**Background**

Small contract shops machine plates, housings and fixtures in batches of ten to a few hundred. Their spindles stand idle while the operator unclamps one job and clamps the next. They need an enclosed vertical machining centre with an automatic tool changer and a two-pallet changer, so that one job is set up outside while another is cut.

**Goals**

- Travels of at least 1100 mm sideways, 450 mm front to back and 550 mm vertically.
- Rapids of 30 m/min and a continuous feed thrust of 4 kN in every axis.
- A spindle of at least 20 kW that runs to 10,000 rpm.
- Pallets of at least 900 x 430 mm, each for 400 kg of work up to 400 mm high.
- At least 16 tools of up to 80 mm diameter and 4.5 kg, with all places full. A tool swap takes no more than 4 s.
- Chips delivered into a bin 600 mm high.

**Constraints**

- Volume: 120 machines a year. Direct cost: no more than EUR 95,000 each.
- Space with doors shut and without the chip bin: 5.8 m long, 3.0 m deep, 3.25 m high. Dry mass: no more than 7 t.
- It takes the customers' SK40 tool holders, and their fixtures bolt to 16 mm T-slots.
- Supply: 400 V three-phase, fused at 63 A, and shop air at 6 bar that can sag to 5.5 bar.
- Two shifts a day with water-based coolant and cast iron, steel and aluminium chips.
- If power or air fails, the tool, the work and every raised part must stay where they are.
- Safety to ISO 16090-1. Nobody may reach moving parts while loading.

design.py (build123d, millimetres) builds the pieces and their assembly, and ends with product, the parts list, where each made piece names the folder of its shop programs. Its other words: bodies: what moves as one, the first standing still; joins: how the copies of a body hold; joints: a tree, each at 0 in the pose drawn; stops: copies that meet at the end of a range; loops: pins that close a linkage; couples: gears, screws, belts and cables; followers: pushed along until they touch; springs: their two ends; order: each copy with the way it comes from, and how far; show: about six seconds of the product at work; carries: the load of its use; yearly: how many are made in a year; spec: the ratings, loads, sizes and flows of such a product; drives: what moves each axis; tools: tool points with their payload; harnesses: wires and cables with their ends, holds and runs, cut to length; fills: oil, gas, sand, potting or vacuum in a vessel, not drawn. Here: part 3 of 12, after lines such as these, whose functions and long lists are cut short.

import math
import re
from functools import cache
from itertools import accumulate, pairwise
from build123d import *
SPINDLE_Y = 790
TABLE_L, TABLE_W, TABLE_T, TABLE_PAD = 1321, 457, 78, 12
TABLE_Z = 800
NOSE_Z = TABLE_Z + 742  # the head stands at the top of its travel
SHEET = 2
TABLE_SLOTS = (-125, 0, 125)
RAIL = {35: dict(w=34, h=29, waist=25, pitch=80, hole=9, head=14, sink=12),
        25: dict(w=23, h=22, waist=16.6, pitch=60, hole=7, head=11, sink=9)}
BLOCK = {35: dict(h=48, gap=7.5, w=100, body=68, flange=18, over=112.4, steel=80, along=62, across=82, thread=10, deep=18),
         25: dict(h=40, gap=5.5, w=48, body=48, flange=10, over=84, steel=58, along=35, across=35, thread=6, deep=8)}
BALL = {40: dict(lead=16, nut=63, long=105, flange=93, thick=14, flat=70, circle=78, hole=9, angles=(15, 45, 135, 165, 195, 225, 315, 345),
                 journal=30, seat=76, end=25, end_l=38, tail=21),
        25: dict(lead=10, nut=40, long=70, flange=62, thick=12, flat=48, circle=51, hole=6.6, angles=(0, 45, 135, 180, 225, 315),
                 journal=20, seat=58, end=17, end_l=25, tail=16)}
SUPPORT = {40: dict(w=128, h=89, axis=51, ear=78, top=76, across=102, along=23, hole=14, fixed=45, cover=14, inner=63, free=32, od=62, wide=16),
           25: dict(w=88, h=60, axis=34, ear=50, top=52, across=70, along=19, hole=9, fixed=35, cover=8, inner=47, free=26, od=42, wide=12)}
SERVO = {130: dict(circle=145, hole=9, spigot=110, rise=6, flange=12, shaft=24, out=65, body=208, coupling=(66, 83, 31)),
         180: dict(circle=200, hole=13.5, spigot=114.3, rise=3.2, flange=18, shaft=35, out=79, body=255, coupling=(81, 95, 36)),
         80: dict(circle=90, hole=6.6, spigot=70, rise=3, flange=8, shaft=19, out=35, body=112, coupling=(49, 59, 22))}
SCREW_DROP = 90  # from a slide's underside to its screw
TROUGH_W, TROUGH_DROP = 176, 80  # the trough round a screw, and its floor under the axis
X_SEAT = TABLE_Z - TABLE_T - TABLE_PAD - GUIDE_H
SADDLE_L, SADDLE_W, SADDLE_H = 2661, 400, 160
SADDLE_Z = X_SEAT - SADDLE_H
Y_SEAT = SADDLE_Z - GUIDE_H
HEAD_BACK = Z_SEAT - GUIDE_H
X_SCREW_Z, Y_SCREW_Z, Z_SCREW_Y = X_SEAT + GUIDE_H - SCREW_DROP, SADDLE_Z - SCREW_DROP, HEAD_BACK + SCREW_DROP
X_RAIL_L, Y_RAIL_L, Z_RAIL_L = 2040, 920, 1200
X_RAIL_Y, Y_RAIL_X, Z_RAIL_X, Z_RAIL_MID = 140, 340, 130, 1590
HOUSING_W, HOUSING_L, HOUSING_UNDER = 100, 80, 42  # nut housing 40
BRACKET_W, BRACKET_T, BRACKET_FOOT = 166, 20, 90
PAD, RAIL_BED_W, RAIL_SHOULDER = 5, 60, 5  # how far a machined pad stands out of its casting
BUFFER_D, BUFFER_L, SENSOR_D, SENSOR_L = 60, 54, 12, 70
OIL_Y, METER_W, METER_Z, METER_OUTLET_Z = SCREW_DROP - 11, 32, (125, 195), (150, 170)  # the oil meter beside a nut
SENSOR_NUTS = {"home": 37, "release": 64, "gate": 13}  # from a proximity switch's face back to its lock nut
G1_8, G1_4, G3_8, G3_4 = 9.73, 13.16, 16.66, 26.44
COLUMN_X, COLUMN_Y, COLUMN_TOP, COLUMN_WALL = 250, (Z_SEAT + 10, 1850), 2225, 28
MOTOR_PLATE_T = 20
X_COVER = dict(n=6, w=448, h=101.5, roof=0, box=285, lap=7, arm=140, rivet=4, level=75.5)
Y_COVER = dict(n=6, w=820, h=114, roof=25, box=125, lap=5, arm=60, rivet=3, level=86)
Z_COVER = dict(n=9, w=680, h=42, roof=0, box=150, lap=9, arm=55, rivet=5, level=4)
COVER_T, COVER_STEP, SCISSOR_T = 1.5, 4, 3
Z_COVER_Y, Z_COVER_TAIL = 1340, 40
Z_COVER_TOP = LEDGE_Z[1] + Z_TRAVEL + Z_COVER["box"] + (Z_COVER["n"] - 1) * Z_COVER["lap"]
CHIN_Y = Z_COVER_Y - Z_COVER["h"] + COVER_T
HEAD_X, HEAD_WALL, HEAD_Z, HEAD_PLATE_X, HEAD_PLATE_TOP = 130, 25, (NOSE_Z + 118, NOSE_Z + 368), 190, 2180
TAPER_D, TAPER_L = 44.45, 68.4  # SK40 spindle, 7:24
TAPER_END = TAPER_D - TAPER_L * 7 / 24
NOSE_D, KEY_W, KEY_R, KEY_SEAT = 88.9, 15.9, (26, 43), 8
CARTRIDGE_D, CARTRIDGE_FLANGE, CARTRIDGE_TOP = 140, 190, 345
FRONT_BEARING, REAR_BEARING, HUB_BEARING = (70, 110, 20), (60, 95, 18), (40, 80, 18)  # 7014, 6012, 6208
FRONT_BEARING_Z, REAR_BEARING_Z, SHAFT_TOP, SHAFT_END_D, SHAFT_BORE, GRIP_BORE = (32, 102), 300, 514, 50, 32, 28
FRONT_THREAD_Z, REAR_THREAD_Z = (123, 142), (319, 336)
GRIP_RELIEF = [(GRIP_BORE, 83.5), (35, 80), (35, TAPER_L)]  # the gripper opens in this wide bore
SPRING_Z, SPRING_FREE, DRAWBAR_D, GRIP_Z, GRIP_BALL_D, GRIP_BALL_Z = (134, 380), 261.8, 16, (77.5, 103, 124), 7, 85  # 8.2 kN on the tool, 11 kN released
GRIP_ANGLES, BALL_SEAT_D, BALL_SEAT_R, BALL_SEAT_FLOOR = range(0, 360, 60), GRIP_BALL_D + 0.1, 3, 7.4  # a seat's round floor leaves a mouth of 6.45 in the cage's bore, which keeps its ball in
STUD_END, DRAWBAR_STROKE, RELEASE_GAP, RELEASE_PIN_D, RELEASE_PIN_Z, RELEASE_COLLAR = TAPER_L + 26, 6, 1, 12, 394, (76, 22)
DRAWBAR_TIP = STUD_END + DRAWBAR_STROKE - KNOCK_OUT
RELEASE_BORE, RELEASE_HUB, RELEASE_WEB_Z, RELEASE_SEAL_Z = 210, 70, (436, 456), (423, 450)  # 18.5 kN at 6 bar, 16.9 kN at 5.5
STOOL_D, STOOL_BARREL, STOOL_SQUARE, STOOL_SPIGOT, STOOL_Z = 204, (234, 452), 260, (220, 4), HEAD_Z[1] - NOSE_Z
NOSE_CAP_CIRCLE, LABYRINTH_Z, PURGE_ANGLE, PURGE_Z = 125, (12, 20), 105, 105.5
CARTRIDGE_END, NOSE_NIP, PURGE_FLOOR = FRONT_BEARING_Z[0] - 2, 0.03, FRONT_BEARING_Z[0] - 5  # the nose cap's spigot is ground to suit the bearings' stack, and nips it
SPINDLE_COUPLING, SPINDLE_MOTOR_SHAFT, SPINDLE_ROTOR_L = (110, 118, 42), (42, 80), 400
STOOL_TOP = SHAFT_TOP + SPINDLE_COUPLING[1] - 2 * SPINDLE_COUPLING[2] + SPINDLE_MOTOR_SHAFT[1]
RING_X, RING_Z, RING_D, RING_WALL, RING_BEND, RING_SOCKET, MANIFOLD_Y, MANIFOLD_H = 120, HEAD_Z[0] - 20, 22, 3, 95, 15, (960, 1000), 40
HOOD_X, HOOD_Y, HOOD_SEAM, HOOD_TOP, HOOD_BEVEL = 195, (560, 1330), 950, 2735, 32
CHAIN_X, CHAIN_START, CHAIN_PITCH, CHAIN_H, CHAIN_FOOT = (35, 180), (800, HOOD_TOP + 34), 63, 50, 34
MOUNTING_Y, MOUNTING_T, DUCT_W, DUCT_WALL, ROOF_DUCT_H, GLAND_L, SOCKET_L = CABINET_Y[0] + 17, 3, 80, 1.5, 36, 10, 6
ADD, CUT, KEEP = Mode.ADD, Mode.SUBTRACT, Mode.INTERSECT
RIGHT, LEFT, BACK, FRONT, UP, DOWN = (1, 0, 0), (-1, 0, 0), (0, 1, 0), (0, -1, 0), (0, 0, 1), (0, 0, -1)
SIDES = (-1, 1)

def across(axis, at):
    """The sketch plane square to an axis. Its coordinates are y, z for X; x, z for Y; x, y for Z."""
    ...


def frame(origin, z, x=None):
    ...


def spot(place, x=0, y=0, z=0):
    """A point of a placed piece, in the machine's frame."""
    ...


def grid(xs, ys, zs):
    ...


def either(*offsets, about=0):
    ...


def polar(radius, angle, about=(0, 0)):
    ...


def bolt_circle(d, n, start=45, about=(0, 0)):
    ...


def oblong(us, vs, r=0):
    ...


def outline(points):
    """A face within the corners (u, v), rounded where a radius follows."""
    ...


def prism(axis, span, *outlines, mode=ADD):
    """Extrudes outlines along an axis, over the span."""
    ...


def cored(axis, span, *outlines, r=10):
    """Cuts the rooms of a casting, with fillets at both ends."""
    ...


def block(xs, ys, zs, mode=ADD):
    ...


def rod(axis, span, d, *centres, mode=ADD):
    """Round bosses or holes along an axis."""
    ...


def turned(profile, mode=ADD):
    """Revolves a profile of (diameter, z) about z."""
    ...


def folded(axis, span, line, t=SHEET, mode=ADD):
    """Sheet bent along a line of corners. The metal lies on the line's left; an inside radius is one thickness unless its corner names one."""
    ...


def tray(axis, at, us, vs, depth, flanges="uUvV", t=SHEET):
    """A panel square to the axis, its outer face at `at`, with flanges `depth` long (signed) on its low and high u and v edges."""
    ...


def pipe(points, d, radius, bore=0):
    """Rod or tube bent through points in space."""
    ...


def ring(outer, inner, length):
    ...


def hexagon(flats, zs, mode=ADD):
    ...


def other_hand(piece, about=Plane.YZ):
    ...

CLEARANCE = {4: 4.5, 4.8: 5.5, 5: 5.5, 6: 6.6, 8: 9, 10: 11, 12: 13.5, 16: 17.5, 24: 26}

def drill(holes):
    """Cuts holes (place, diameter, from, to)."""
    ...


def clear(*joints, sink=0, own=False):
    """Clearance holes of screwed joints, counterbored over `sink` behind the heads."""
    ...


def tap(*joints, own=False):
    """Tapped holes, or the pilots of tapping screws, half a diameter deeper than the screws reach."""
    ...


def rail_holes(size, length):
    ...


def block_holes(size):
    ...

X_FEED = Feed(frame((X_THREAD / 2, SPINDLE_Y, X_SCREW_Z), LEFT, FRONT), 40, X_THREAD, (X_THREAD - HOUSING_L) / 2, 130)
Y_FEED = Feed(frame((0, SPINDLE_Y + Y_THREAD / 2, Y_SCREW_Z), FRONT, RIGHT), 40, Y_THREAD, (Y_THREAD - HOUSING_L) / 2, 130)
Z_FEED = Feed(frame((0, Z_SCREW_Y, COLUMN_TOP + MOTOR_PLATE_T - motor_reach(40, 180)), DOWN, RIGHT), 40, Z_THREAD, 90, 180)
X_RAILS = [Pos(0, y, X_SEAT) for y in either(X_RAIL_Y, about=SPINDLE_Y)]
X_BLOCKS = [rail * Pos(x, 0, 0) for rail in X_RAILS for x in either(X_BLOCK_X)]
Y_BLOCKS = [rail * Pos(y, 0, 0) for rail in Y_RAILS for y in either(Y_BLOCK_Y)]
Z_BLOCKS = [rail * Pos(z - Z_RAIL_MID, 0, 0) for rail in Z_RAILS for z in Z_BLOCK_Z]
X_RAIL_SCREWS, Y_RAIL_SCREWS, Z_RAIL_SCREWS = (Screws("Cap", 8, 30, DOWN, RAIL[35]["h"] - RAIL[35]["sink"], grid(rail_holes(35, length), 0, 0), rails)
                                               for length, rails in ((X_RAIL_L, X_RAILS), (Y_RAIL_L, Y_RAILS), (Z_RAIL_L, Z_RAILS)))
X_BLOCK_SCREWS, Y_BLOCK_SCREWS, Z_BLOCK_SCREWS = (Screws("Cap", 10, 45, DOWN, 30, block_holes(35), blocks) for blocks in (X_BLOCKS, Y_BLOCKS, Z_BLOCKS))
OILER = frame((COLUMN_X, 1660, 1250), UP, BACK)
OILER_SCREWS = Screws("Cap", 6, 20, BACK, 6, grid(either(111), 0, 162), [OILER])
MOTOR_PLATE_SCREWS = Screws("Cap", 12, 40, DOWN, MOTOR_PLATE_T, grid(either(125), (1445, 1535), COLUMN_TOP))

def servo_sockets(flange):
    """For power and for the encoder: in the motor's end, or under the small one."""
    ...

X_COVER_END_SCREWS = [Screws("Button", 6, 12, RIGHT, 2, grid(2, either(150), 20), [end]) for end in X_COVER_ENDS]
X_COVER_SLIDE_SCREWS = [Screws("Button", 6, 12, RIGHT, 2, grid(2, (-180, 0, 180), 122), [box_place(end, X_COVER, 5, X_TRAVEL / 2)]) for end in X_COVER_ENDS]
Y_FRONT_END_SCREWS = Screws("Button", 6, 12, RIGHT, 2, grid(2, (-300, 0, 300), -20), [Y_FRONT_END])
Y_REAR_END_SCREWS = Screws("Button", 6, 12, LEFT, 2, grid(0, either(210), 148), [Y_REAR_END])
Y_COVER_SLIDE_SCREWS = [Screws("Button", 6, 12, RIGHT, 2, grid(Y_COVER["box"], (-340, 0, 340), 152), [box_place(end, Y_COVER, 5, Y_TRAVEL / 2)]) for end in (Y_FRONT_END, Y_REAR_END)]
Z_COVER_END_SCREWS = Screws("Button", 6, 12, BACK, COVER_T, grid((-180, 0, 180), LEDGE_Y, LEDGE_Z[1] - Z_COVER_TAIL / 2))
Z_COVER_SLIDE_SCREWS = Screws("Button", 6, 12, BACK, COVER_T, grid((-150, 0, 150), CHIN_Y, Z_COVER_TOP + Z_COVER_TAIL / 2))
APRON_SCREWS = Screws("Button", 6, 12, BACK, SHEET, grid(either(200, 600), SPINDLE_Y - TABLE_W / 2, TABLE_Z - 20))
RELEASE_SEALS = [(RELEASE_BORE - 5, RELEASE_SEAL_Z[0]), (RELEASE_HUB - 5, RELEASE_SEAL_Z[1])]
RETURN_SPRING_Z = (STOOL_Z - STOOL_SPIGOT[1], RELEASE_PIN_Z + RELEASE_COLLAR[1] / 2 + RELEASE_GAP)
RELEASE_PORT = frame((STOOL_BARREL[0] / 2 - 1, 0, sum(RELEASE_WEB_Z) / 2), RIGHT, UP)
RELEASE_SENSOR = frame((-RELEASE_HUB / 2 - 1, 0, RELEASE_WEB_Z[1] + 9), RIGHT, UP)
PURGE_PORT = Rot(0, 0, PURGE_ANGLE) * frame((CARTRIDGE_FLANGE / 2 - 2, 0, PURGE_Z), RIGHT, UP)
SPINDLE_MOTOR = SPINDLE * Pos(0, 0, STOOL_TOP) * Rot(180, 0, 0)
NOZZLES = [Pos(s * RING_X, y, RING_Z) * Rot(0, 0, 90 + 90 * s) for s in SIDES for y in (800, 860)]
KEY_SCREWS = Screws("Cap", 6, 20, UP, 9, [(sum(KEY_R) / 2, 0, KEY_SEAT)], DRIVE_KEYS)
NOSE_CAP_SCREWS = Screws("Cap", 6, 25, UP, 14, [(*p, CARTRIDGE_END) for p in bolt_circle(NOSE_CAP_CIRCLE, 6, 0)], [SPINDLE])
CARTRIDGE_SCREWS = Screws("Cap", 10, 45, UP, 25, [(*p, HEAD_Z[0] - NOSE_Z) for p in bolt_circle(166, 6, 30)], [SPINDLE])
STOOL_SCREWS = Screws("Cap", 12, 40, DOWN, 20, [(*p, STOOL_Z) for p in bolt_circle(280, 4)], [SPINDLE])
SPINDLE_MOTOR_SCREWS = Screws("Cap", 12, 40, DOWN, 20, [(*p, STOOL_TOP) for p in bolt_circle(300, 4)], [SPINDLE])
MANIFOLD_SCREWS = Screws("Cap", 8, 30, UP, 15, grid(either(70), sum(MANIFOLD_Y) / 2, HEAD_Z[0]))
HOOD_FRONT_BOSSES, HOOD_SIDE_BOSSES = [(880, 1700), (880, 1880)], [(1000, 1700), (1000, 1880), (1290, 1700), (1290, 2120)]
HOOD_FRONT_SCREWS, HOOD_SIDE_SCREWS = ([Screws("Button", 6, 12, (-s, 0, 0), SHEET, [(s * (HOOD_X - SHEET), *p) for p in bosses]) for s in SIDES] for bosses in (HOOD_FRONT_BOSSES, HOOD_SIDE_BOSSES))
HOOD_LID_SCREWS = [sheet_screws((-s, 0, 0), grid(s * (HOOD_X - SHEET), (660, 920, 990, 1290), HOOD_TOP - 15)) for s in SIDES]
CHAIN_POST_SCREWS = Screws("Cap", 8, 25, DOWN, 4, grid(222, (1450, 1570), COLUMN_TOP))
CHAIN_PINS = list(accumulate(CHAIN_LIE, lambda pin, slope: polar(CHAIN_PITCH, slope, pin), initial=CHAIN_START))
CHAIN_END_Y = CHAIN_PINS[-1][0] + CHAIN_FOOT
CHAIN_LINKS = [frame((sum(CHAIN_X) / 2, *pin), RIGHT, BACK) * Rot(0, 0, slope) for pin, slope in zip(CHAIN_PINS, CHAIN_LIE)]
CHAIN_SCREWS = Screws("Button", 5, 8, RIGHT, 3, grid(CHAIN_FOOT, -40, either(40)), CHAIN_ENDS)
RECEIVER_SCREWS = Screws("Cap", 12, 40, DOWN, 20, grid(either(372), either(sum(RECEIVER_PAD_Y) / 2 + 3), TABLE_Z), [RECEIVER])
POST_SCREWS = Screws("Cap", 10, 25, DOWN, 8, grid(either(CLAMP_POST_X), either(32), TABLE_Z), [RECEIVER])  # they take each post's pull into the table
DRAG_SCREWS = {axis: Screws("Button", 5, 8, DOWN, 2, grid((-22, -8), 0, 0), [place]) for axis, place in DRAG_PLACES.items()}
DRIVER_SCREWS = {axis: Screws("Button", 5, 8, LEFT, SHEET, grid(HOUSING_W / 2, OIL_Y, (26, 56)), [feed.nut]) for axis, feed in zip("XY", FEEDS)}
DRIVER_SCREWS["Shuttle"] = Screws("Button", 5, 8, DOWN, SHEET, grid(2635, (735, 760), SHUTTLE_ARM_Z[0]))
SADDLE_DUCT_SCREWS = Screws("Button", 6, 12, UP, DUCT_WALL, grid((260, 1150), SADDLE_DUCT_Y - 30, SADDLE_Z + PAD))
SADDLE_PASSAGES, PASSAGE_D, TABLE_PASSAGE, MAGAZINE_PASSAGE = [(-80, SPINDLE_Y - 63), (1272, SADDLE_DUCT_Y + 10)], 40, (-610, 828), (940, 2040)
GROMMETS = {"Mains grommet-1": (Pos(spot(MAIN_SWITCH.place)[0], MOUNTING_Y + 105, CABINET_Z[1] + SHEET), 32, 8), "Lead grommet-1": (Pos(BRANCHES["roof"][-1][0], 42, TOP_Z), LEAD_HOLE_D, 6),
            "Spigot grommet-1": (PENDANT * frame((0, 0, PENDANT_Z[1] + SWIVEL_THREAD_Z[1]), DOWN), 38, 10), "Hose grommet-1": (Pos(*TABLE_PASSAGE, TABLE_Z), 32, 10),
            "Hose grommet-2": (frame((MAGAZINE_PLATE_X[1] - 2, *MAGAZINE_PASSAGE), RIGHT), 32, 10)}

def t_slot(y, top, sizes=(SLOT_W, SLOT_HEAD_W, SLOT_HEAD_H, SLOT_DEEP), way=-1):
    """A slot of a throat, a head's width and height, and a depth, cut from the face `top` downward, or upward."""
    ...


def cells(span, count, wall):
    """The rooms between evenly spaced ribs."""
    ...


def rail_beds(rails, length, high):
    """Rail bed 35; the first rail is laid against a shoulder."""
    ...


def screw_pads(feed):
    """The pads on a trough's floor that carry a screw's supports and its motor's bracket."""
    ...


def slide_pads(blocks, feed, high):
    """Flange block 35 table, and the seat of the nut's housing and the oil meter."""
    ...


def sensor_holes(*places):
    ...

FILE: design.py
@cache
def saddle_casting():
    end, low, deck = SADDLE_L / 2, SADDLE_Z + PAD, X_SEAT - PAD
    bays = [(s * a, s * b) for s in SIDES for a, b in [(60, 280), *cells((380, end), 3, 24)]]
    with BuildPart() as saddle:
        prism("Y", either(SADDLE_W / 2, about=SPINDLE_Y), [(-end, deck), (-end, low + 10), (-420, low), (420, low), (end, low + 10), (end, deck)])
        rail_beds(X_RAILS, X_RAIL_L, PAD)
        slide_pads(Y_BLOCKS, Y_FEED, PAD)
        rod("Z", (low, low + 20), 30, spot(SADDLE_DUCT_SCREWS.all[1])[:2])
        cored("Z", (X_SCREW_Z - TROUGH_DROP - PAD, TABLE_Z), oblong(either(end - 25), either(TROUGH_W / 2, about=SPINDLE_Y), 20), r=4)
        screw_pads(X_FEED)
        cored("Z", (Y_SEAT, deck - 30), *[oblong(xs, (SPINDLE_Y + s * 112, SPINDLE_Y + s * 176), 15) for xs in bays for s in SIDES])
        prism("Z", (SADDLE_Z, deck), *[oblong(either(80), either(6, about=y), 5) for y in either(SADDLE_W / 2, about=SPINDLE_Y)], mode=CUT)  # room for the covers' linkage
    return saddle.part


def make_saddle():
    with BuildPart() as saddle:
        add(saddle_casting())
        rod("Z", (X_SEAT - 40, X_SEAT), 20, *[p[:2] for p in grid(either(1100), either(X_RAIL_Y, about=SPINDLE_Y), 0)], mode=CUT)  # for eye bolts
        sensor_holes(X_FEED.sensor)
        clear(Y_BLOCK_SCREWS, Y_FEED.housing_screws, sink=SADDLE_H)
        rod("Z", (SADDLE_Z, X_SCREW_Z), PASSAGE_D, *SADDLE_PASSAGES, mode=CUT)
        tap(X_RAIL_SCREWS, X_FEED.support_screws, X_FEED.bracket_screws, Y_FEED.meter_screws, *X_COVER_END_SCREWS, *Y_COVER_SLIDE_SCREWS, DRAG_SCREWS["X"], SADDLE_DUCT_SCREWS)
    return saddle.part


TABLE_T_SLOTS = [t_slot(SPINDLE_Y + y, TABLE_Z) for y in TABLE_SLOTS]


@cache
def table_casting():
    under, ys = TABLE_Z - TABLE_T, either(TABLE_W / 2, about=SPINDLE_Y)
    bays = [(s * a, s * b) for s in SIDES for a, b in ((15, 245), (440, TABLE_L / 2 - 30))]
    with BuildPart() as table:
        block(either(TABLE_L / 2), ys, (under, TABLE_Z))
        cored("Z", either(26, about=under), *[oblong(xs, row, 15) for xs in bays for row in cells(ys, 3, 30)])  # between the ribs
        prism("X", (TABLE_PASSAGE[0], -200), oblong(either(12, about=TABLE_PASSAGE[1] - 10), either(22, about=under), 6), mode=CUT)  # a way for the receiver's lines
        slide_pads(X_BLOCKS, X_FEED, TABLE_PAD + 26)
    return table.part


def make_table():
    with BuildPart() as table:
        add(table_casting())
        prism("X", either(TABLE_L / 2), *TABLE_T_SLOTS, mode=CUT)
        rod("Z", (TABLE_Z - TABLE_T, TABLE_Z), GROMMETS["Hose grommet-1"][1], TABLE_PASSAGE, mode=CUT)
        clear(X_BLOCK_SCREWS, X_FEED.housing_screws, sink=TABLE_T)
        tap(X_FEED.meter_screws, *X_COVER_SLIDE_SCREWS, APRON_SCREWS, RECEIVER_SCREWS, POST_SCREWS)
    return table.part


def make_table_apron():
    face = SPINDLE_Y - TABLE_W / 2
    with BuildPart() as apron:
        prism("Y", (face - SHEET, face), oblong(either(TABLE_L / 2), (X_SCREW_Z - 2, TABLE_Z), 4))
        clear(APRON_SCREWS)
    return apron.part


@cache
def motor_bracket_casting():
    wall, foot = BRACKET_T + 4, BRACKET_T + 4 - TROUGH_DROP
    with BuildPart() as bracket:
        extrude(across("Z", -3) * outline(oblong(either(BRACKET_W / 2), (-TROUGH_DROP - 5, 68), 4)), BRACKET_FOOT + 3, taper=1.5)
        extrude(across("Z", wall) * outline(oblong(either(BRACKET_W / 2 - 19), (foot, BRACKET_W), 6)), BRACKET_FOOT, taper=-2, mode=CUT)  # between the two ribs
        extrude(across("Z", -3) * Face(Wire.make_circle(SERVO[130]["spigot"] / 2 - 4)), wall + 3, taper=-2, mode=CUT)
        prism("X", either(BRACKET_W), [(68, wall), (68, BRACKET_FOOT), (foot, BRACKET_FOOT)], mode=CUT)
    return bracket.part


@cache
def make_motor_bracket():  # servo 130 input
    with BuildPart() as bracket:
        add(motor_bracket_casting())
        block(either(BRACKET_W), (-TROUGH_DROP, BRACKET_W), (0, BRACKET_FOOT), KEEP)
        rod("Z", (0, BRACKET_T + 4), SERVO[130]["spigot"], mode=CUT)
        clear(X_FEED.bracket_screws, sink=20, own=True)
        tap(X_FEED.motor_screws, own=True)
    return bracket.part


MOTOR_PLATE_HOLDING = grid(either(100), either(65, about=Z_SCREW_Y), COLUMN_TOP)


def make_z_motor_plate():  # servo 180 input
    with BuildPart() as plate:
        prism("Z", (COLUMN_TOP, COLUMN_TOP + MOTOR_PLATE_T), oblong(either(145), (Z_SCREW_Y - 88, Z_SCREW_Y + 105), 12))
        rod("Z", (COLUMN_TOP, COLUMN_TOP + MOTOR_PLATE_T), SERVO[180]["spigot"], (0, Z_SCREW_Y), mode=CUT)
        rod("Z", (COLUMN_TOP, COLUMN_TOP + MOTOR_PLATE_T), 7, *[p[:2] for p in MOTOR_PLATE_HOLDING], mode=CUT)  # it is screwed down by these for milling
        clear(MOTOR_PLATE_SCREWS)
        tap(Z_FEED.motor_screws)
    return plate.part


@cache
def make_nut_housing():  # nut housing 40
    with BuildPart() as housing:
        block(either(HOUSING_W / 2), (-HOUSING_UNDER, SCREW_DROP), (0, HOUSING_L))
        rod("Z", (0, HOUSING_L), BALL[40]["nut"], mode=CUT)
        rod("Y", (0, SCREW_DROP), 7, (0, HOUSING_L - 20), mode=CUT)  # oil to the nut
        rod("Z", (HOUSING_L - 20, HOUSING_L), 6, (0, OIL_Y), mode=CUT)
        tap(X_FEED.nut_screws, X_FEED.housing_screws, DRIVER_SCREWS["X"], own=True)
    return housing.part


# ---------------------------------------------------------------- bought parts of the axes


@cache
def make_levelling_foot():
    with BuildPart() as foot:
        turned([(0, 0), (110, 0), (110, 12), (50, 24), (24, 24), (24, 180), (0, 180)])
        hexagon(36, (24, 40))
    return foot.part


@cache
def make_foot_nut():
    with BuildPart() as nut:
        hexagon(36, (0, 21.5))
        rod("Z", (0, 21.5), 24, mode=CUT)
    return nut.part


def rail_section(size, play=0):
    w, n, h = RAIL[size]["w"] / 2 + play, RAIL[size]["waist"] / 2 + play, RAIL[size]["h"]
    half = [(w, 0), (w, 0.45 * h), (n, 0.58 * h), (n, 0.68 * h), (w, 0.8 * h), (w, h + play)]
    return half + [(-y, z) for y, z in half[::-1]]


@cache
def make_rail(size, length):
    sizes, holes = RAIL[size], [(x, 0) for x in rail_holes(size, length)]
    with BuildPart() as rail:
        prism("X", either(length / 2), rail_section(size))
        rod("Z", (0, sizes["h"]), sizes["hole"], *holes, mode=CUT)
        rod("Z", (sizes["h"] - sizes["sink"], sizes["h"]), sizes["head"], *holes, mode=CUT)
    return rail.part


@cache
def make_guide_block(size):
    b = BLOCK[size]
    with BuildPart() as carriage:
        block(either(b["over"] / 2), either(b["body"] / 2), (b["gap"], b["h"] - 2))
        block(either(b["steel"] / 2), either(b["w"] / 2), (b["h"] - b["flange"], b["h"]))
        prism("X", either(b["over"] / 2), rail_section(size, 0.05), mode=CUT)
        rod("Z", (b["h"] - b["deep"], b["h"]), b["thread"], *[p[:2] for p in block_holes(size)], mode=CUT)
    return carriage.part


def make_ball_screw(size, thread):
    b = BALL[size]
    tip = -b["seat"] - b["end_l"]
    with BuildPart() as screw:
        turned([(0, tip), (b["end"], tip), (b["end"], -b["seat"]), (b["journal"], -b["seat"]), (b["journal"], 0), (size, 0), (size, thread),
                (b["journal"], thread), (b["journal"], thread + b["tail"]), (0, thread + b["tail"])])
    return screw.part


@cache
def make_ball_nut(size):
    b = BALL[size]
    with BuildPart() as nut:
        turned([(size + 0.1, -b["thick"]), (b["flange"], -b["thick"]), (b["flange"], 0), (b["nut"] - 0.02, 0), (b["nut"] - 0.02, b["long"] - b["thick"]), (size + 0.1, b["long"] - b["thick"])])
        block(either(b["flange"]), either(b["flat"] / 2), either(b["long"]), KEEP)
        rod("Z", (-b["thick"], 0), b["hole"], *[polar(b["circle"] / 2, a) for a in b["angles"]], mode=CUT)
        rod("Y", (0, b["nut"]), 4, (0, 1.5 * size), mode=CUT)  # oil hole
    return nut.part


def support_section(s):
    half = [(s["w"] / 2, -s["axis"]), (s["w"] / 2, s["ear"] - s["axis"]), (s["top"] / 2, s["ear"] - s["axis"]), (s["top"] / 2, s["h"] - s["axis"])]
    return half + [(-x, y) for x, y in half[::-1]]


@cache
def make_fixed_support(size):
    s = SUPPORT[size]
    with BuildPart() as housing:
        prism("Z", (-2 - s["fixed"], -2), support_section(s))
        block(either(s["top"] / 2 - 1), either(s["top"] / 2 - 1), (-2 - s["fixed"] - s["cover"], -2))
        rod("Y", either(s["h"]), s["hole"], *[(x, z) for x in either(s["across"] / 2) for z in either(s["along"] / 2, about=-2 - s["fixed"] / 2)], mode=CUT)
        rod("Z", (-s["inner"], 0), 1.4 * BALL[size]["journal"] + 3.1, mode=CUT)
    return housing.part


@cache
def make_thrust_bearing(size):  # the collars and inner rings of a pair of angular contact bearings
    s, journal = SUPPORT[size], BALL[size]["journal"]
    with BuildPart() as inner:
        turned(oblong((journal, 1.4 * journal + 3), (-s["inner"], 0)))
    return inner.part


@cache
def make_free_support(size):
    s = SUPPORT[size]
    with BuildPart() as housing:
        prism("Z", either(s["free"] / 2), support_section(s))
        rod("Y", either(s["h"]), s["hole"], *[(x, 0) for x in either(s["across"] / 2)], mode=CUT)
        rod("Z", either(s["free"]), s["od"] + 0.06, mode=CUT)
    return housing.part


@cache
def make_tail_bearing(size):
    with BuildPart() as bearing:
        turned(oblong((BALL[size]["journal"], SUPPORT[size]["od"]), either(SUPPORT[size]["wide"] / 2)))
    return bearing.part


@cache
def make_lock_nut(thread, outer, wide):
    with BuildPart() as nut:
        turned(oblong((thread, outer), (0, wide)))
        with PolarLocations(outer / 2, 4):
            Box(4, 5, 2 * wide, mode=CUT)
    return nut.part


@cache
def make_coupling(d, length, hub, first, second):
    """A bellows between two clamp hubs, bored `first` at z = 0 and `second` at the other end."""
    wave = (length - 2 * hub) / 7
    waves = [(d - 14 * ((k + j) % 2), hub + k * wave) for k in range(8) for j in (0, 1)]
    with BuildPart() as coupling:
        turned([(first, 0), (d, 0), *waves, (d, length), (second, length), (second, length - hub), (d - 18, length - hub), (d - 18, hub), (first, hub)])
        prism("X", either(0.5), oblong((0, d), (0, 0.7 * hub)), oblong((0, d), (length - 0.7 * hub, length)), mode=CUT)
    return coupling.part


def make_feed_coupling(size, flange):
    return make_coupling(*SERVO[flange]["coupling"], BALL[size]["end"], SERVO[flange]["shaft"])


@cache
def make_servo_case(flange):
    s, half = SERVO[flange], flange / 2
    notch = 0.38 * half
    with BuildPart() as case:
        prism("Z", (-s["flange"], 0), oblong(either(half), either(half), 8))
        prism("Z", (27 - s["body"], 0), [(half, notch), (notch, half), (-notch, half), (-half, notch), (-half, -notch), (-notch, -half), (notch, -half), (half, -notch)])
        rod("Z", (-s["body"], 0), min(90, flange - 4))  # encoder
        rod("Z", (0, s["rise"]), s["spigot"] - 0.02)
        add([Solid.make_cylinder(d / 2, 2 * SOCKET_L, Plane(place).offset(-2 * SOCKET_L)) for place, d in zip(servo_sockets(flange), (23, 17))])
        rod("Z", (-s["flange"], 0), s["hole"], *bolt_circle(s["circle"], 4), mode=CUT)
        rod("Z", (-0.7 * s["body"], s["rise"]), s["shaft"] + 0.1, mode=CUT)
    return case.part


@cache
def make_shaft(d, inside, out):
    """A motor's output shaft; z = 0 at its flange."""
    with BuildPart() as shaft:
        turned([(0, -inside), (d, -inside), (d, out - 1), (d - 2, out), (0, out)])
    return shaft.part


def make_servo_shaft(flange):
    return make_shaft(SERVO[flange]["shaft"], 0.7 * SERVO[flange]["body"] - 0.1, SERVO[flange]["out"])


@cache
def make_screw_buffer():
    return ring(BUFFER_D, 40, BUFFER_L)


@cache
def make_sensor(nut):
    """It looks along z from its face."""
    with BuildPart() as sensor:
        turned([(0, -SENSOR_L), (SENSOR_D, -SENSOR_L), (SENSOR_D, -0.5), (SENSOR_D - 1, 0), (0, 0)])
        hexagon(17, (-nut - 4, -nut))
    return sensor.part


def make_oiler():
    with BuildPart() as oiler:
        prism("Z", (0, 150), oblong(either(98), (-136, -6), 12))  # tank
        block(either(102), (-140, 0), (150, 160))
        block(either(120), (-6, 0), (150, 174))
        prism("Z", (160, 270), oblong((-42, 90), (-132, -8), 6))  # motor and timer
        rod("Z", (160, 182), 38, (-70, -70))  # filler
        sockets("Oiler-1", OILER)
        rod("Y", (-146, -132), 40, (50, 215))  # gauge
        clear(OILER_SCREWS, own=True)
    return oiler.part


@cache
def make_oil_meter():
    with BuildPart() as meter:
        prism("Y", (2 * OIL_Y - SCREW_DROP, SCREW_DROP), oblong(either(METER_W / 2), METER_Z, 2))
        clear(X_FEED.meter_screws, own=True)
    return meter.part


@cache
def make_air_fitting(port, tube):
    with BuildPart() as fitting:
        hexagon(round(port + 3.5), (0, 5))
        turned([(0, -6), (port, -6), (port, 0), (tube + 5.8, 0), (tube + 5.8, 16.5), (tube + 2, 16.5), (tube + 2, 18), (tube + 5, 18), (tube + 5, 19), (0, 19)])
        turned([(0, -6), (tube - 1.5, -6), (tube - 1.5, 2), (tube, 2), (tube, 19), (0, 19)], CUT)
    return fitting.part


@cache
def make_o_ring(bore, cord):
    with BuildPart() as seal:
        Torus((bore + cord) / 2, cord / 2)
    return seal.part


@cache
def make_spring_pin(d, length):
    with BuildPart() as pin:
        turned(oblong((0.6 * d, d), either(length / 2)))
        block((0, d), either(0.06 * d), either(length), CUT)
    return pin.part


def box_section(cover, k, inset=0):
    less = (cover["n"] - 1 - k) * COVER_STEP + inset
    w, h = cover["w"] / 2 - less, cover["h"] - less
    return [(-w, 0), (w, 0), (w, h), *[(0, h + cover["roof"] * 2 * w / cover["w"])] * bool(cover["roof"]), (-w, h)]


def cover_box(cover, k):
    """Box k of a telescopic cover, 0 the smallest, with the wiper that rides on the box before and the pivot of its scissor bar."""
    prism("X", (0, cover["box"]), box_section(cover, k))
    prism("X", (6 if k else 0, cover["box"]), box_section(cover, k, COVER_T), mode=CUT)
    if k:
        prism("X", (0, 6), box_section(cover, k, COVER_STEP - 0.1), mode=CUT)
    ceiling, hanger = max(z for _, z in box_section(cover, k, COVER_T)), cover["level"] + SCISSOR_T + 0.2
    block((cover["box"] - cover["rivet"] - 1, cover["box"]), either(10), (hanger, ceiling + 0.5))
    pivot, tip = (cover["box"] - cover["rivet"] / 2 - 0.5, 0), cover["level"] + (-SCISSOR_T - 0.2 if k % 2 else 0.1)
    rod("Z", (tip, hanger), cover["rivet"] - 0.1, pivot)
    if k % 2:
        rod("Z", (tip - 0.8, tip), cover["rivet"] + 1, pivot)


@cache
def make_scissor_bar(axis, before=True, after=True):
    """It turns on its box, takes the rivet of the bar before and is riveted to the bar after."""
    cover = {"X": X_COVER, "Y": Y_COVER, "Z": Z_COVER}[axis]
    start, end, rivet = -cover["arm"] * before, cover["arm"] * after, cover["rivet"]
    with BuildPart() as bar:
        with BuildSketch(Plane.XY.offset(0.1)), Locations(((start + end) / 2, 0)):
            SlotCenterToCenter(end - start, 2 * cover["lap"] - rivet - 0.5)
        extrude(amount=SCISSOR_T)
        rod("Z", (0, SCISSOR_T + 1), rivet, *[(x, 0) for x in {start, 0}], mode=CUT)
        if after:
            rod("Z", (-SCISSOR_T - 0.1, 0.1), rivet - 0.1, (end, 0))
    return bar.part


@cache
def make_x_cover(k):
    with BuildPart() as box:
        cover_box(X_COVER, k)
        if k == 0:
            prism("X", (0, 2), box_section(X_COVER, k))
            clear(X_COVER_END_SCREWS[0], own=True)
        if k == X_COVER["n"] - 1:
            block((0, 2), either(X_COVER["w"] / 2), (X_COVER["h"], X_COVER["h"] + 35))
            clear(X_COVER_SLIDE_SCREWS[0], own=True)
    return box.part


@cache
def make_y_cover(k, rear=False):
    with BuildPart() as box:
        cover_box(Y_COVER, k)
        if k == 0 and rear:
            block((0, 2), either(390), (60, 164))
            clear(Y_REAR_END_SCREWS, own=True)
        elif k == 0:
            prism("X", (0, 2), [(-390, -35), (390, -35), *box_section(Y_COVER, k)[2:]])
            clear(Y_FRONT_END_SCREWS, own=True)
        if k == Y_COVER["n"] - 1:
            prism("X", (Y_COVER["box"] - 2, Y_COVER["box"]), [*box_section(Y_COVER, k)[2:], (-Y_COVER["w"] / 2, 164), (Y_COVER["w"] / 2, 164)])
            clear(Y_COVER_SLIDE_SCREWS[0], own=True)
    return box.part


def make_z_cover(k):
    face = box_section(Z_COVER, k)[2][1]
    with BuildPart() as leaf:
        cover_box(Z_COVER, k)
        if k == 0:
            block((-Z_COVER_TAIL, 0), either(300), (face - COVER_T, face))
            rod("Z", (0, face), CLEARANCE[6], *[(-Z_COVER_TAIL / 2, p.position.X) for p in Z_COVER_END_SCREWS.all], mode=CUT)
        if k == Z_COVER["n"] - 1:
            block((Z_COVER["box"], Z_COVER["box"] + Z_COVER_TAIL), either(Z_COVER["w"] / 2), (face - COVER_T, face))
            rod("Z", (0, face), CLEARANCE[6], *[(Z_COVER["box"] + Z_COVER_TAIL / 2, p.position.X) for p in Z_COVER_SLIDE_SCREWS.all], mode=CUT)
    return leaf.part


# ---------------------------------------------------------------- head and spindle


@cache
def head_casting():
    (low, deck), plate, back = HEAD_Z, HEAD_BACK - 30, HEAD_BACK - PAD
    chin, axis = Z_COVER_TOP + Z_COVER_TAIL, (0, SPINDLE_Y)
    with BuildPart() as head:
        prism("X", either(HEAD_X), [(SPINDLE_Y, low), (1050, low), (CHIN_Y + 10, chin), (back, chin), (back, HEAD_PLATE_TOP), (1270, HEAD_PLATE_TOP), (940, deck), (SPINDLE_Y, deck)])
        rod("Z", HEAD_Z, 2 * HEAD_X, axis)
        prism("Z", (deck - 36, deck), oblong(either(HEAD_X - 4), either(HEAD_X - 4, about=SPINDLE_Y), 20))  # the stool's pad
        prism("X", either(HEAD_PLATE_X), [(CHIN_Y, Z_COVER_TOP + 5), (back, Z_COVER_TOP + 5), (back, HEAD_PLATE_TOP), (plate, HEAD_PLATE_TOP), (plate, chin + 20), (CHIN_Y, chin)])
        rod("X", either(HOOD_X - SHEET), 30, *HOOD_FRONT_BOSSES, *HOOD_SIDE_BOSSES)
        slide_pads(Z_BLOCKS, Z_FEED, PAD)
        cored("X", either(HEAD_X - HEAD_WALL), [(905, low + HEAD_WALL, 20), (1055, low + HEAD_WALL, 20), (plate, chin + 20, 20), (plate, HEAD_PLATE_TOP + 30, 20), (990, HEAD_PLATE_TOP + 30, 20),
                                                (990, deck - HEAD_WALL, 10), (905, deck - HEAD_WALL, 20)], r=6)
        rod("Z", HEAD_Z, CARTRIDGE_D - 10, axis, mode=CUT)
        rod("Z", (low + 60, deck - 70), CARTRIDGE_D + 40, axis, mode=CUT)
        rod("X", either(HEAD_X), 60, (1070, 1940), mode=CUT)  # for a sling
    return head.part


def make_head():
    with BuildPart() as head:
        add(head_casting())
        rod("Z", HEAD_Z, CARTRIDGE_D, (0, SPINDLE_Y), mode=CUT)
        rod("Z", (HEAD_Z[1] - STOOL_SPIGOT[1], HEAD_Z[1]), STOOL_SPIGOT[0], (0, SPINDLE_Y), mode=CUT)
        clear(Z_BLOCK_SCREWS, Z_FEED.housing_screws)
        tap(CARTRIDGE_SCREWS, STOOL_SCREWS, MANIFOLD_SCREWS, Z_FEED.meter_screws, Z_COVER_SLIDE_SCREWS, *HOOD_FRONT_SCREWS, *HOOD_SIDE_SCREWS)
    return head.part


def threaded_seat(d, shoulder, span, pitch):
    """The profile of a bearing's seat from its shoulder, the relief, and the lock nut's thread."""
    (a, b), root = span, d - 1.5 * pitch
    relief, lead = math.copysign(2 * pitch, b - a), math.copysign(0.75 * pitch, b - a)
    return [(d, shoulder), (d, a - relief), (root, a - relief), (root, a), (d, a), (d, b - lead), (root, b)]


KEY_SLOTS = [oblong((s * KEY_R[0], s * NOSE_D), either(KEY_W / 2), 3.5) for s in SIDES]


def make_spindle_shaft():
    floor = SPRING_Z[0] - 4
    with BuildPart() as shaft:
        turned([(TAPER_D, 0), (NOSE_D - 1, 0), (NOSE_D, 0.5), (NOSE_D, FRONT_BEARING_Z[0]), *threaded_seat(FRONT_BEARING[0], FRONT_BEARING_Z[0], FRONT_THREAD_Z, 2), (66, FRONT_THREAD_Z[1]), (66, REAR_BEARING_Z),
                *threaded_seat(REAR_BEARING[0], REAR_BEARING_Z, REAR_THREAD_Z, 2), (SHAFT_END_D, REAR_THREAD_Z[1]), (SHAFT_END_D, SHAFT_TOP - 1), (SHAFT_END_D - 2, SHAFT_TOP),
                (SHAFT_BORE, SHAFT_TOP), (SHAFT_BORE, floor), (GRIP_BORE, floor), *GRIP_RELIEF, (TAPER_END, TAPER_L)])
        prism("Z", (0, KEY_SEAT), *KEY_SLOTS, mode=CUT)
        rod("Z", (KEY_SEAT, KEY_SEAT + KEY_SCREWS.deep), KEY_SCREWS.d, *[(s * sum(KEY_R) / 2, 0) for s in SIDES], mode=CUT)
        with BuildSketch(Plane.YZ), Locations((0, RELEASE_PIN_Z - DRAWBAR_STROKE / 2)):  # for the release pin
            SlotCenterToCenter(DRAWBAR_STROKE + 2, RELEASE_PIN_D + 0.1, rotation=90)
        extrude(amount=SHAFT_END_D, both=True, mode=CUT)
    return shaft.part


@cache
def make_drive_key():
    with BuildPart() as key:
        prism("Z", either(KEY_SEAT), oblong(KEY_R, either(KEY_W / 2), 4))
        clear(KEY_SCREWS, sink=7, own=True)
    return key.part

def make_spindle_cartridge():
    low, seat, shoulder, fit = CARTRIDGE_END, HEAD_Z[0] - NOSE_Z, FRONT_BEARING_Z[1] + FRONT_BEARING[2], CARTRIDGE_D - 0.03
    with BuildPart() as sleeve:
        turned([(FRONT_BEARING[1], low), (CARTRIDGE_D, low), (CARTRIDGE_D, seat - 25), (CARTRIDGE_FLANGE, seat - 25), (CARTRIDGE_FLANGE, seat), (fit, seat), (fit, CARTRIDGE_TOP - 4), (fit - 3, CARTRIDGE_TOP),
                (REAR_BEARING[1], CARTRIDGE_TOP), (REAR_BEARING[1], REAR_BEARING_Z - 0.3), (88, REAR_BEARING_Z - 0.3), (88, shoulder + 32), (100, shoulder + 26), (100, shoulder), (FRONT_BEARING[1], shoulder)])
        drill([(PURGE_PORT, 16, 0, 2), (PURGE_PORT, G1_8, -11, 0), (PURGE_PORT, 6, (NOSE_CAP_CIRCLE - CARTRIDGE_FLANGE) / 2 + 2, 0)])  # G1/8 port: air that keeps coolant out of the nose
        rod("Z", (low, PURGE_Z + 5), 7, polar(NOSE_CAP_CIRCLE / 2, PURGE_ANGLE), mode=CUT)
        clear(CARTRIDGE_SCREWS, own=True)
        tap(NOSE_CAP_SCREWS, own=True)
    return sleeve.part


def make_nose_cap(nip=NOSE_NIP):
    top, spigot, floor = FRONT_BEARING_Z[0] + nip, FRONT_BEARING[1] - 0.05, FRONT_BEARING_Z[0] - 3
    with BuildPart() as cap:
        turned([(NOSE_D + 0.6, 8), (CARTRIDGE_D - 2, 8), (CARTRIDGE_D, 9), (CARTRIDGE_D, CARTRIDGE_END), (spigot, CARTRIDGE_END), (spigot, top), (100, top), (100, floor), (NOSE_D + 0.6, floor)])
        for z in LABYRINTH_Z:
            rod("Z", (z, z + 4), 96, mode=CUT)
        with BuildSketch(Plane.XY.offset(PURGE_FLOOR)), PolarLocations(NOSE_CAP_CIRCLE / 2 - 8, 1, PURGE_ANGLE):  # the purge air's way in
            SlotCenterToCenter(16, 8)
        extrude(amount=top - PURGE_FLOOR, mode=CUT)
        clear(NOSE_CAP_SCREWS, sink=12, own=True)
    return cap.part


def raceway(bore, outside, wide, play=0):
    """The line on which a bearing's balls and shields meet its inner ring."""
    land, floor = (bore + share * (outside - bore) + play for share in (0.35, 0.2))
    return [(land, 1), (land, 0.25 * wide), (floor, 0.4 * wide), (floor, 0.6 * wide), (land, 0.75 * wide), (land, wide - 1)]


@cache
def make_inner_ring(bore, outside, wide):
    (land, _), *groove, _ = raceway(bore, outside, wide)
    with BuildPart() as race:
        turned([(bore, 0), (land, 0), *groove, (land, wide), (bore, wide)])
    return race.part


@cache
def make_outer_ring(bore, outside, wide):  # its balls and shields as one piece with it
    land = bore + 0.7 * (outside - bore)
    with BuildPart() as race:
        turned([*raceway(bore, outside, wide, 0.1), (land, wide - 1), (land, wide), (outside, wide), (outside, 0), (land, 0), (land, 1)])
    return race.part


def make_inner_spacer():
    return ring(82, FRONT_BEARING[0] + 0.05, FRONT_BEARING_Z[1] - FRONT_BEARING_Z[0] - FRONT_BEARING[2])


def make_outer_spacer():
    return ring(FRONT_BEARING[1] - 0.05, 99, FRONT_BEARING_Z[1] - FRONT_BEARING_Z[0] - FRONT_BEARING[2])


def make_drawbar():
    tip, top, head = DRAWBAR_TIP, RELEASE_PIN_Z + 16, SHAFT_BORE - 0.08
    with BuildPart() as bar:
        turned([(0, tip), (9.4, tip), (12, tip + 1.3), (12, GRIP_Z[2] - 4), (9.4, GRIP_Z[2] - 4), (9.4, GRIP_Z[2]), (DRAWBAR_D, GRIP_Z[2]), (DRAWBAR_D, SPRING_Z[1]), (head, SPRING_Z[1]), (head, top - 1), (head - 2, top), (0, top)])
        rod("X", either(SHAFT_BORE), RELEASE_PIN_D, (0, RELEASE_PIN_Z), mode=CUT)
    return bar.part


def make_release_collar():  # the piston pushes the drawbar down by it and its pin
    d, high = RELEASE_COLLAR
    with BuildPart() as collar:
        turned(oblong((SHAFT_END_D + 0.1, d), either(high / 2, about=RELEASE_PIN_Z)))
        rod("X", either(d), RELEASE_PIN_D, (0, RELEASE_PIN_Z), mode=CUT)
    return collar.part


def make_release_piston():  # it stands clear of the collar while the spindle turns, and its skirt ends the stroke on the head
    (floor, crown), web, top = RETURN_SPRING_Z, RELEASE_WEB_Z[0], RELEASE_WEB_Z[1] + 12
    disc, skirt, hub, bore, low = RELEASE_BORE - 0.15, RELEASE_BORE - 20, RELEASE_HUB - 0.08, SHAFT_END_D + 4, floor + RELEASE_GAP + DRAWBAR_STROKE
    with BuildPart() as piston:
        turned([(bore, crown), (skirt, crown), (skirt, low), (disc, low), (disc, web - 3), (disc - 2, web - 2), (90, web - 2), (90, web), (hub, web), (hub, top - 1), (hub - 2, top), (bore, top)])
        for d, z in RELEASE_SEALS:
            turned(oblong((d, d + 6), either(2, about=z)), CUT)
    return piston.part


def make_return_spring():
    return ring(176, 158, RETURN_SPRING_Z[1] - RETURN_SPRING_Z[0])


def make_spring_seat():
    return ring(SHAFT_BORE - 0.1, DRAWBAR_D + 0.2, 4)


def make_disc_spring_stack():
    return ring(31.5, 16.3, SPRING_Z[1] - SPRING_Z[0])


def make_gripper():  # a cage whose balls close under the pull stud's head
    (mouth, floor, top), d = GRIP_Z, GRIP_BORE - 0.1
    with BuildPart() as seat:
        turned([(0, BALL_SEAT_FLOOR), (BALL_SEAT_D, BALL_SEAT_FLOOR, BALL_SEAT_R), (BALL_SEAT_D, GRIP_BORE), (0, GRIP_BORE)])
    with BuildPart() as cage:
        turned([(23.2, mouth), (d, mouth), (d, top), (12, top), (12, floor), (19.2, floor), (19.2, mouth + 1.2), (23.2, mouth + 1.2)])
        with Locations(*[Rot(0, 0, a) * frame((0, 0, GRIP_BALL_Z), RIGHT) for a in GRIP_ANGLES]):
            add(seat.part, mode=CUT)
    return cage.part


@cache
def make_gripper_ball():
    with BuildPart() as ball:
        Sphere(GRIP_BALL_D / 2)
    return ball.part


def make_tool_holder():  # SK40 holder, SK40 pull stud
    with BuildPart() as holder:
        turned([(0, -84), (40, -84), (44, -90), (63, -90), (63, -68), (48, -52), (44, -50), (44, -19.1), (63.55, -19.1), (63.55, -15), (56.25, -13), (56.25, -9.2), (63.55, -7.2), (63.55, -3.2), (TAPER_D, -3.2),
                (TAPER_D, 0), (TAPER_END, TAPER_L), (23, TAPER_L), (23, TAPER_L + 4), (14, TAPER_L + 4), (14, TAPER_L + 20), (19, TAPER_L + 20), (19, TAPER_L + 24), (15, STUD_END), (0, STUD_END)])
        prism("Z", (-19.1, -3.2), oblong((22.8, 40), either(8.05)), oblong((-25, -40), either(8.05)), mode=CUT)
        rod("Z", (-90, -66), 18, *bolt_circle(60, 5), mode=CUT)  # the face mill's gullets
    return holder.part


@cache
def motor_stool_casting():  # its lower room is the tool release's cylinder
    (under, over), (barrel, step), low, top, stock = RELEASE_WEB_Z, STOOL_BARREL, STOOL_Z - STOOL_SPIGOT[1] - 3, STOOL_TOP + 3, 4
    with BuildPart() as stool:
        turned([(0, low), (barrel, low), (barrel, step), (STOOL_D, step), (STOOL_D, top), (0, top)])
        for zs in ((low, STOOL_Z + 23), (STOOL_TOP - 24, top)):
            prism("Z", zs, oblong(either(STOOL_SQUARE / 2), either(STOOL_SQUARE / 2), 20))
        rod("X", (0, spot(RELEASE_PORT, z=2)[0]), 30, spot(RELEASE_PORT)[1:])
        turned([(0, low), (RELEASE_BORE - 2 * stock, low), (RELEASE_BORE - 2 * stock, under - stock), (RELEASE_HUB - 2 * stock, under - stock), (RELEASE_HUB - 2 * stock, over), (170, over), (170, top), (0, top)], CUT)
        prism("Y", either(STOOL_SQUARE / 2), oblong(either(45), (over + 14, STOOL_TOP - 34), 20), mode=CUT)  # reach for the coupling's screws
    return stool.part


STOOL_TURNED = [[(0, STOOL_Z - 10), (RELEASE_BORE + 2, STOOL_Z - 10), (RELEASE_BORE + 2, STOOL_Z - 3.5), (RELEASE_BORE, STOOL_Z), (RELEASE_BORE, RELEASE_WEB_Z[0]), (RELEASE_HUB + 1, RELEASE_WEB_Z[0]),
                 (RELEASE_HUB, RELEASE_WEB_Z[0] + 2), (RELEASE_HUB, RELEASE_WEB_Z[1] + 1), (0, RELEASE_WEB_Z[1] + 1)],  # cylinder
                [(RELEASE_BORE, STOOL_Z - 10), (370, STOOL_Z - 10), (370, STOOL_Z), (STOOL_SPIGOT[0] - 0.03, STOOL_Z), (STOOL_SPIGOT[0] - 0.03, STOOL_Z - 3.5), (RELEASE_BORE, STOOL_Z - 3.5)],  # foot and spigot
                oblong((STOOL_BARREL[0] + 2, 370), (STOOL_Z + STOOL_SCREWS.grip, STOOL_Z + 30)),  # seat of the screws
                [(160, STOOL_TOP - 6), (230, STOOL_TOP - 6), (230, STOOL_TOP), (370, STOOL_TOP), (370, STOOL_TOP + 5), (160, STOOL_TOP + 5)]]  # the motor's seat


def make_motor_stool():
    with BuildPart() as stool:
        add(motor_stool_casting())
        for profile in STOOL_TURNED:
            turned(profile, CUT)
        drill([(RELEASE_PORT, 22, 0, 2), (RELEASE_PORT, G1_4, -14, 0), (RELEASE_PORT, 8, -34, 0), (RELEASE_SENSOR, 22, -SENSOR_L, -SENSOR_NUTS["release"])])  # G1/4 port
        rod("Z", (RELEASE_WEB_Z[0], sum(RELEASE_WEB_Z) / 2), 6, spot(RELEASE_PORT, z=-28)[:2], mode=CUT)
        sensor_holes(RELEASE_SENSOR)
        clear(STOOL_SCREWS, own=True)
        tap(SPINDLE_MOTOR_SCREWS, own=True)
    return stool.part


def make_spindle_motor_case():
    with BuildPart() as case:
        prism("Z", (-20, 0), oblong(either(130), either(130), 20))
        prism("Z", (-380, 0), bolt_circle(276, 8, 22.5))
        rod("Z", (-450, 5), 229.96)  # fan cowl and spigot
        block(either(70), (-190, 0), (-340, -210))  # terminal box
        sockets("Spindle motor case-1", SPINDLE_MOTOR)
        rod("Z", (-20, 0), 14, *bolt_circle(300, 4), mode=CUT)
        rod("Z", (-400.1, 5), SPINDLE_MOTOR_SHAFT[0] + 0.1, mode=CUT)
    return case.part


def make_coolant_manifold():
    with BuildPart() as bar:
        block(either(RING_X + 20), MANIFOLD_Y, (HEAD_Z[0] - MANIFOLD_H, HEAD_Z[0]))
        rod("Y", (MANIFOLD_Y[0], MANIFOLD_Y[0] + RING_SOCKET), RING_D + 0.1, (RING_X, RING_Z), mode=CUT)
        rod("Y", MANIFOLD_Y, G3_8, (RING_X, RING_Z), mode=CUT)  # G3/8 port
        clear(MANIFOLD_SCREWS, sink=MANIFOLD_H)
    return bar.part


def make_coolant_ring():  # its fed leg stands in the manifold's socket and its blind leg on the flat face, so their spread is free; both are TIG welded all round
    rear, front = MANIFOLD_Y[0] + RING_SOCKET, SPINDLE_Y - RING_X
    with BuildPart() as tube:
        pipe([(-RING_X, MANIFOLD_Y[0], RING_Z), (-RING_X, front, RING_Z), (RING_X, front, RING_Z), (RING_X, rear, RING_Z)], RING_D, RING_BEND, RING_D - 2 * RING_WALL)
        rod("Z", (RING_Z - RING_D, RING_Z), 10, *[spot(p)[:2] for p in NOZZLES], mode=CUT)
    return tube.part


@cache
def make_coolant_nozzle():
    with BuildPart() as nozzle:
        hexagon(17, (-42, -12))
        block((-20, 0), either(3), (-40, -16))  # the tap's handle
        rod("Z", (-42, -12), 8, mode=CUT)
        pipe([(0, 0, -7), (0, 0, -62), (26, 0, -84)], 10, 15, 6)
    return nozzle.part


def make_head_cover_front():
    x, y, b = HOOD_X, HOOD_Y[0], HOOD_BEVEL
    with BuildPart() as cover:
        folded("Z", (HEAD_Z[0], HOOD_TOP), [(-x, HOOD_SEAM), (-x, y + b), (b - x, y), (x - b, y), (x, y + b), (x, HOOD_SEAM)])
        clear(*HOOD_FRONT_SCREWS, *HOOD_LID_SCREWS)
    return cover.part


@cache
def make_head_cover_right():
    with BuildPart() as cover:
        folded("Z", (HEAD_Z[0], HOOD_TOP), [(HOOD_X, HOOD_SEAM + 1), (HOOD_X, HOOD_Y[1]), (HOOD_X - 13, HOOD_Y[1])])
        clear(HOOD_SIDE_SCREWS[1], HOOD_LID_SCREWS[1])
    return cover.part


def make_head_cover_left():
    return other_hand(make_head_cover_right())


def make_head_cover_lid():
    x, y = HOOD_X - SHEET, HOOD_Y[0] + SHEET + 0.5
    with BuildPart() as lid:
        tray("Z", HOOD_TOP, either(x), (y + HOOD_BEVEL, HOOD_Y[1] - 6), -25, "uU")
        prism("Z", (HOOD_TOP - SHEET, HOOD_TOP), [(4 - x, y + HOOD_BEVEL), (4 + HOOD_BEVEL - x, y), (x - 4 - HOOD_BEVEL, y), (x - 4, y + HOOD_BEVEL)])
        prism("Z", (HOOD_TOP - SHEET, HOOD_TOP), oblong((CHAIN_X[0] - 5, CHAIN_X[1] + 3), (1020, HOOD_Y[1]), 3), oblong((CHAIN_X[0] + 10, CHAIN_X[1] - 10), either(20, about=CHAIN_START[0]), 10), mode=CUT)
        tap(*HOOD_LID_SCREWS, CHAIN_SCREWS)
    return lid.part


def make_chain_post():
    x, t = CHAIN_X[1] + 10, 4
    with BuildPart() as post:
        prism("X", (x - t, x), [(CHAIN_END_Y + 8, COLUMN_TOP + 8), (1600, COLUMN_TOP + 8), (1600, COLUMN_TOP + 20), (1420, 2450), (1420, 2640), (CHAIN_END_Y + 8, 2640)])
        folded("Y", (COLUMN_Y[0], 1600), [(x - t, COLUMN_TOP + 20), (x - t, COLUMN_TOP), (COLUMN_X - 5, COLUMN_TOP)], t)
        folded("Z", (2440, 2640), [(CHAIN_X[0], CHAIN_END_Y), (x, CHAIN_END_Y), (x, CHAIN_END_Y + 20)], t)
        prism("Y", (CHAIN_END_Y, CHAIN_END_Y + t), oblong((CHAIN_X[0] + 10, CHAIN_X[1] - 12), either(20, about=CHAIN_PINS[-1][1]), 10), mode=CUT)
        clear(CHAIN_POST_SCREWS)
        tap(CHAIN_SCREWS)
    return post.part


def chain_cheeks(x, reach, outer):
    """The two cheeks round a pin at x: outer ones have the holes, inner ones the pins."""
    half = (CHAIN_X[1] - CHAIN_X[0]) / 2
    for s in SIDES:
        zs = (s * (half - 4.9), s * half) if outer else (s * (half - 10), s * (half - 5))
        rod("Z", zs, CHAIN_H, (x, 0))
        block((x, x + reach), either(CHAIN_H / 2), zs)
        rod("Z", (zs[0], s * half), 22 if outer else 21.8, (x, 0), mode=CUT if outer else ADD)


@cache
def make_chain_link():
    half, middle = (CHAIN_X[1] - CHAIN_X[0]) / 2, CHAIN_PITCH / 2
    with BuildPart() as link:
        block(either(5.5, about=middle), either(CHAIN_H / 2), either(half))
        block(either(10, about=middle), either(CHAIN_H / 2), either(half - 10.2))  # cross bars
        block((0, CHAIN_PITCH), either(17.5), either(half - 10), CUT)
        block(either(1.5, about=middle), either(CHAIN_H / 2), either(half))  # a web across the link keeps the lines apart
        glands("Chain link-6", CHAIN_LINKS[5])
        chain_cheeks(0, middle, True)
        chain_cheeks(CHAIN_PITCH, -middle, False)
    return link.part
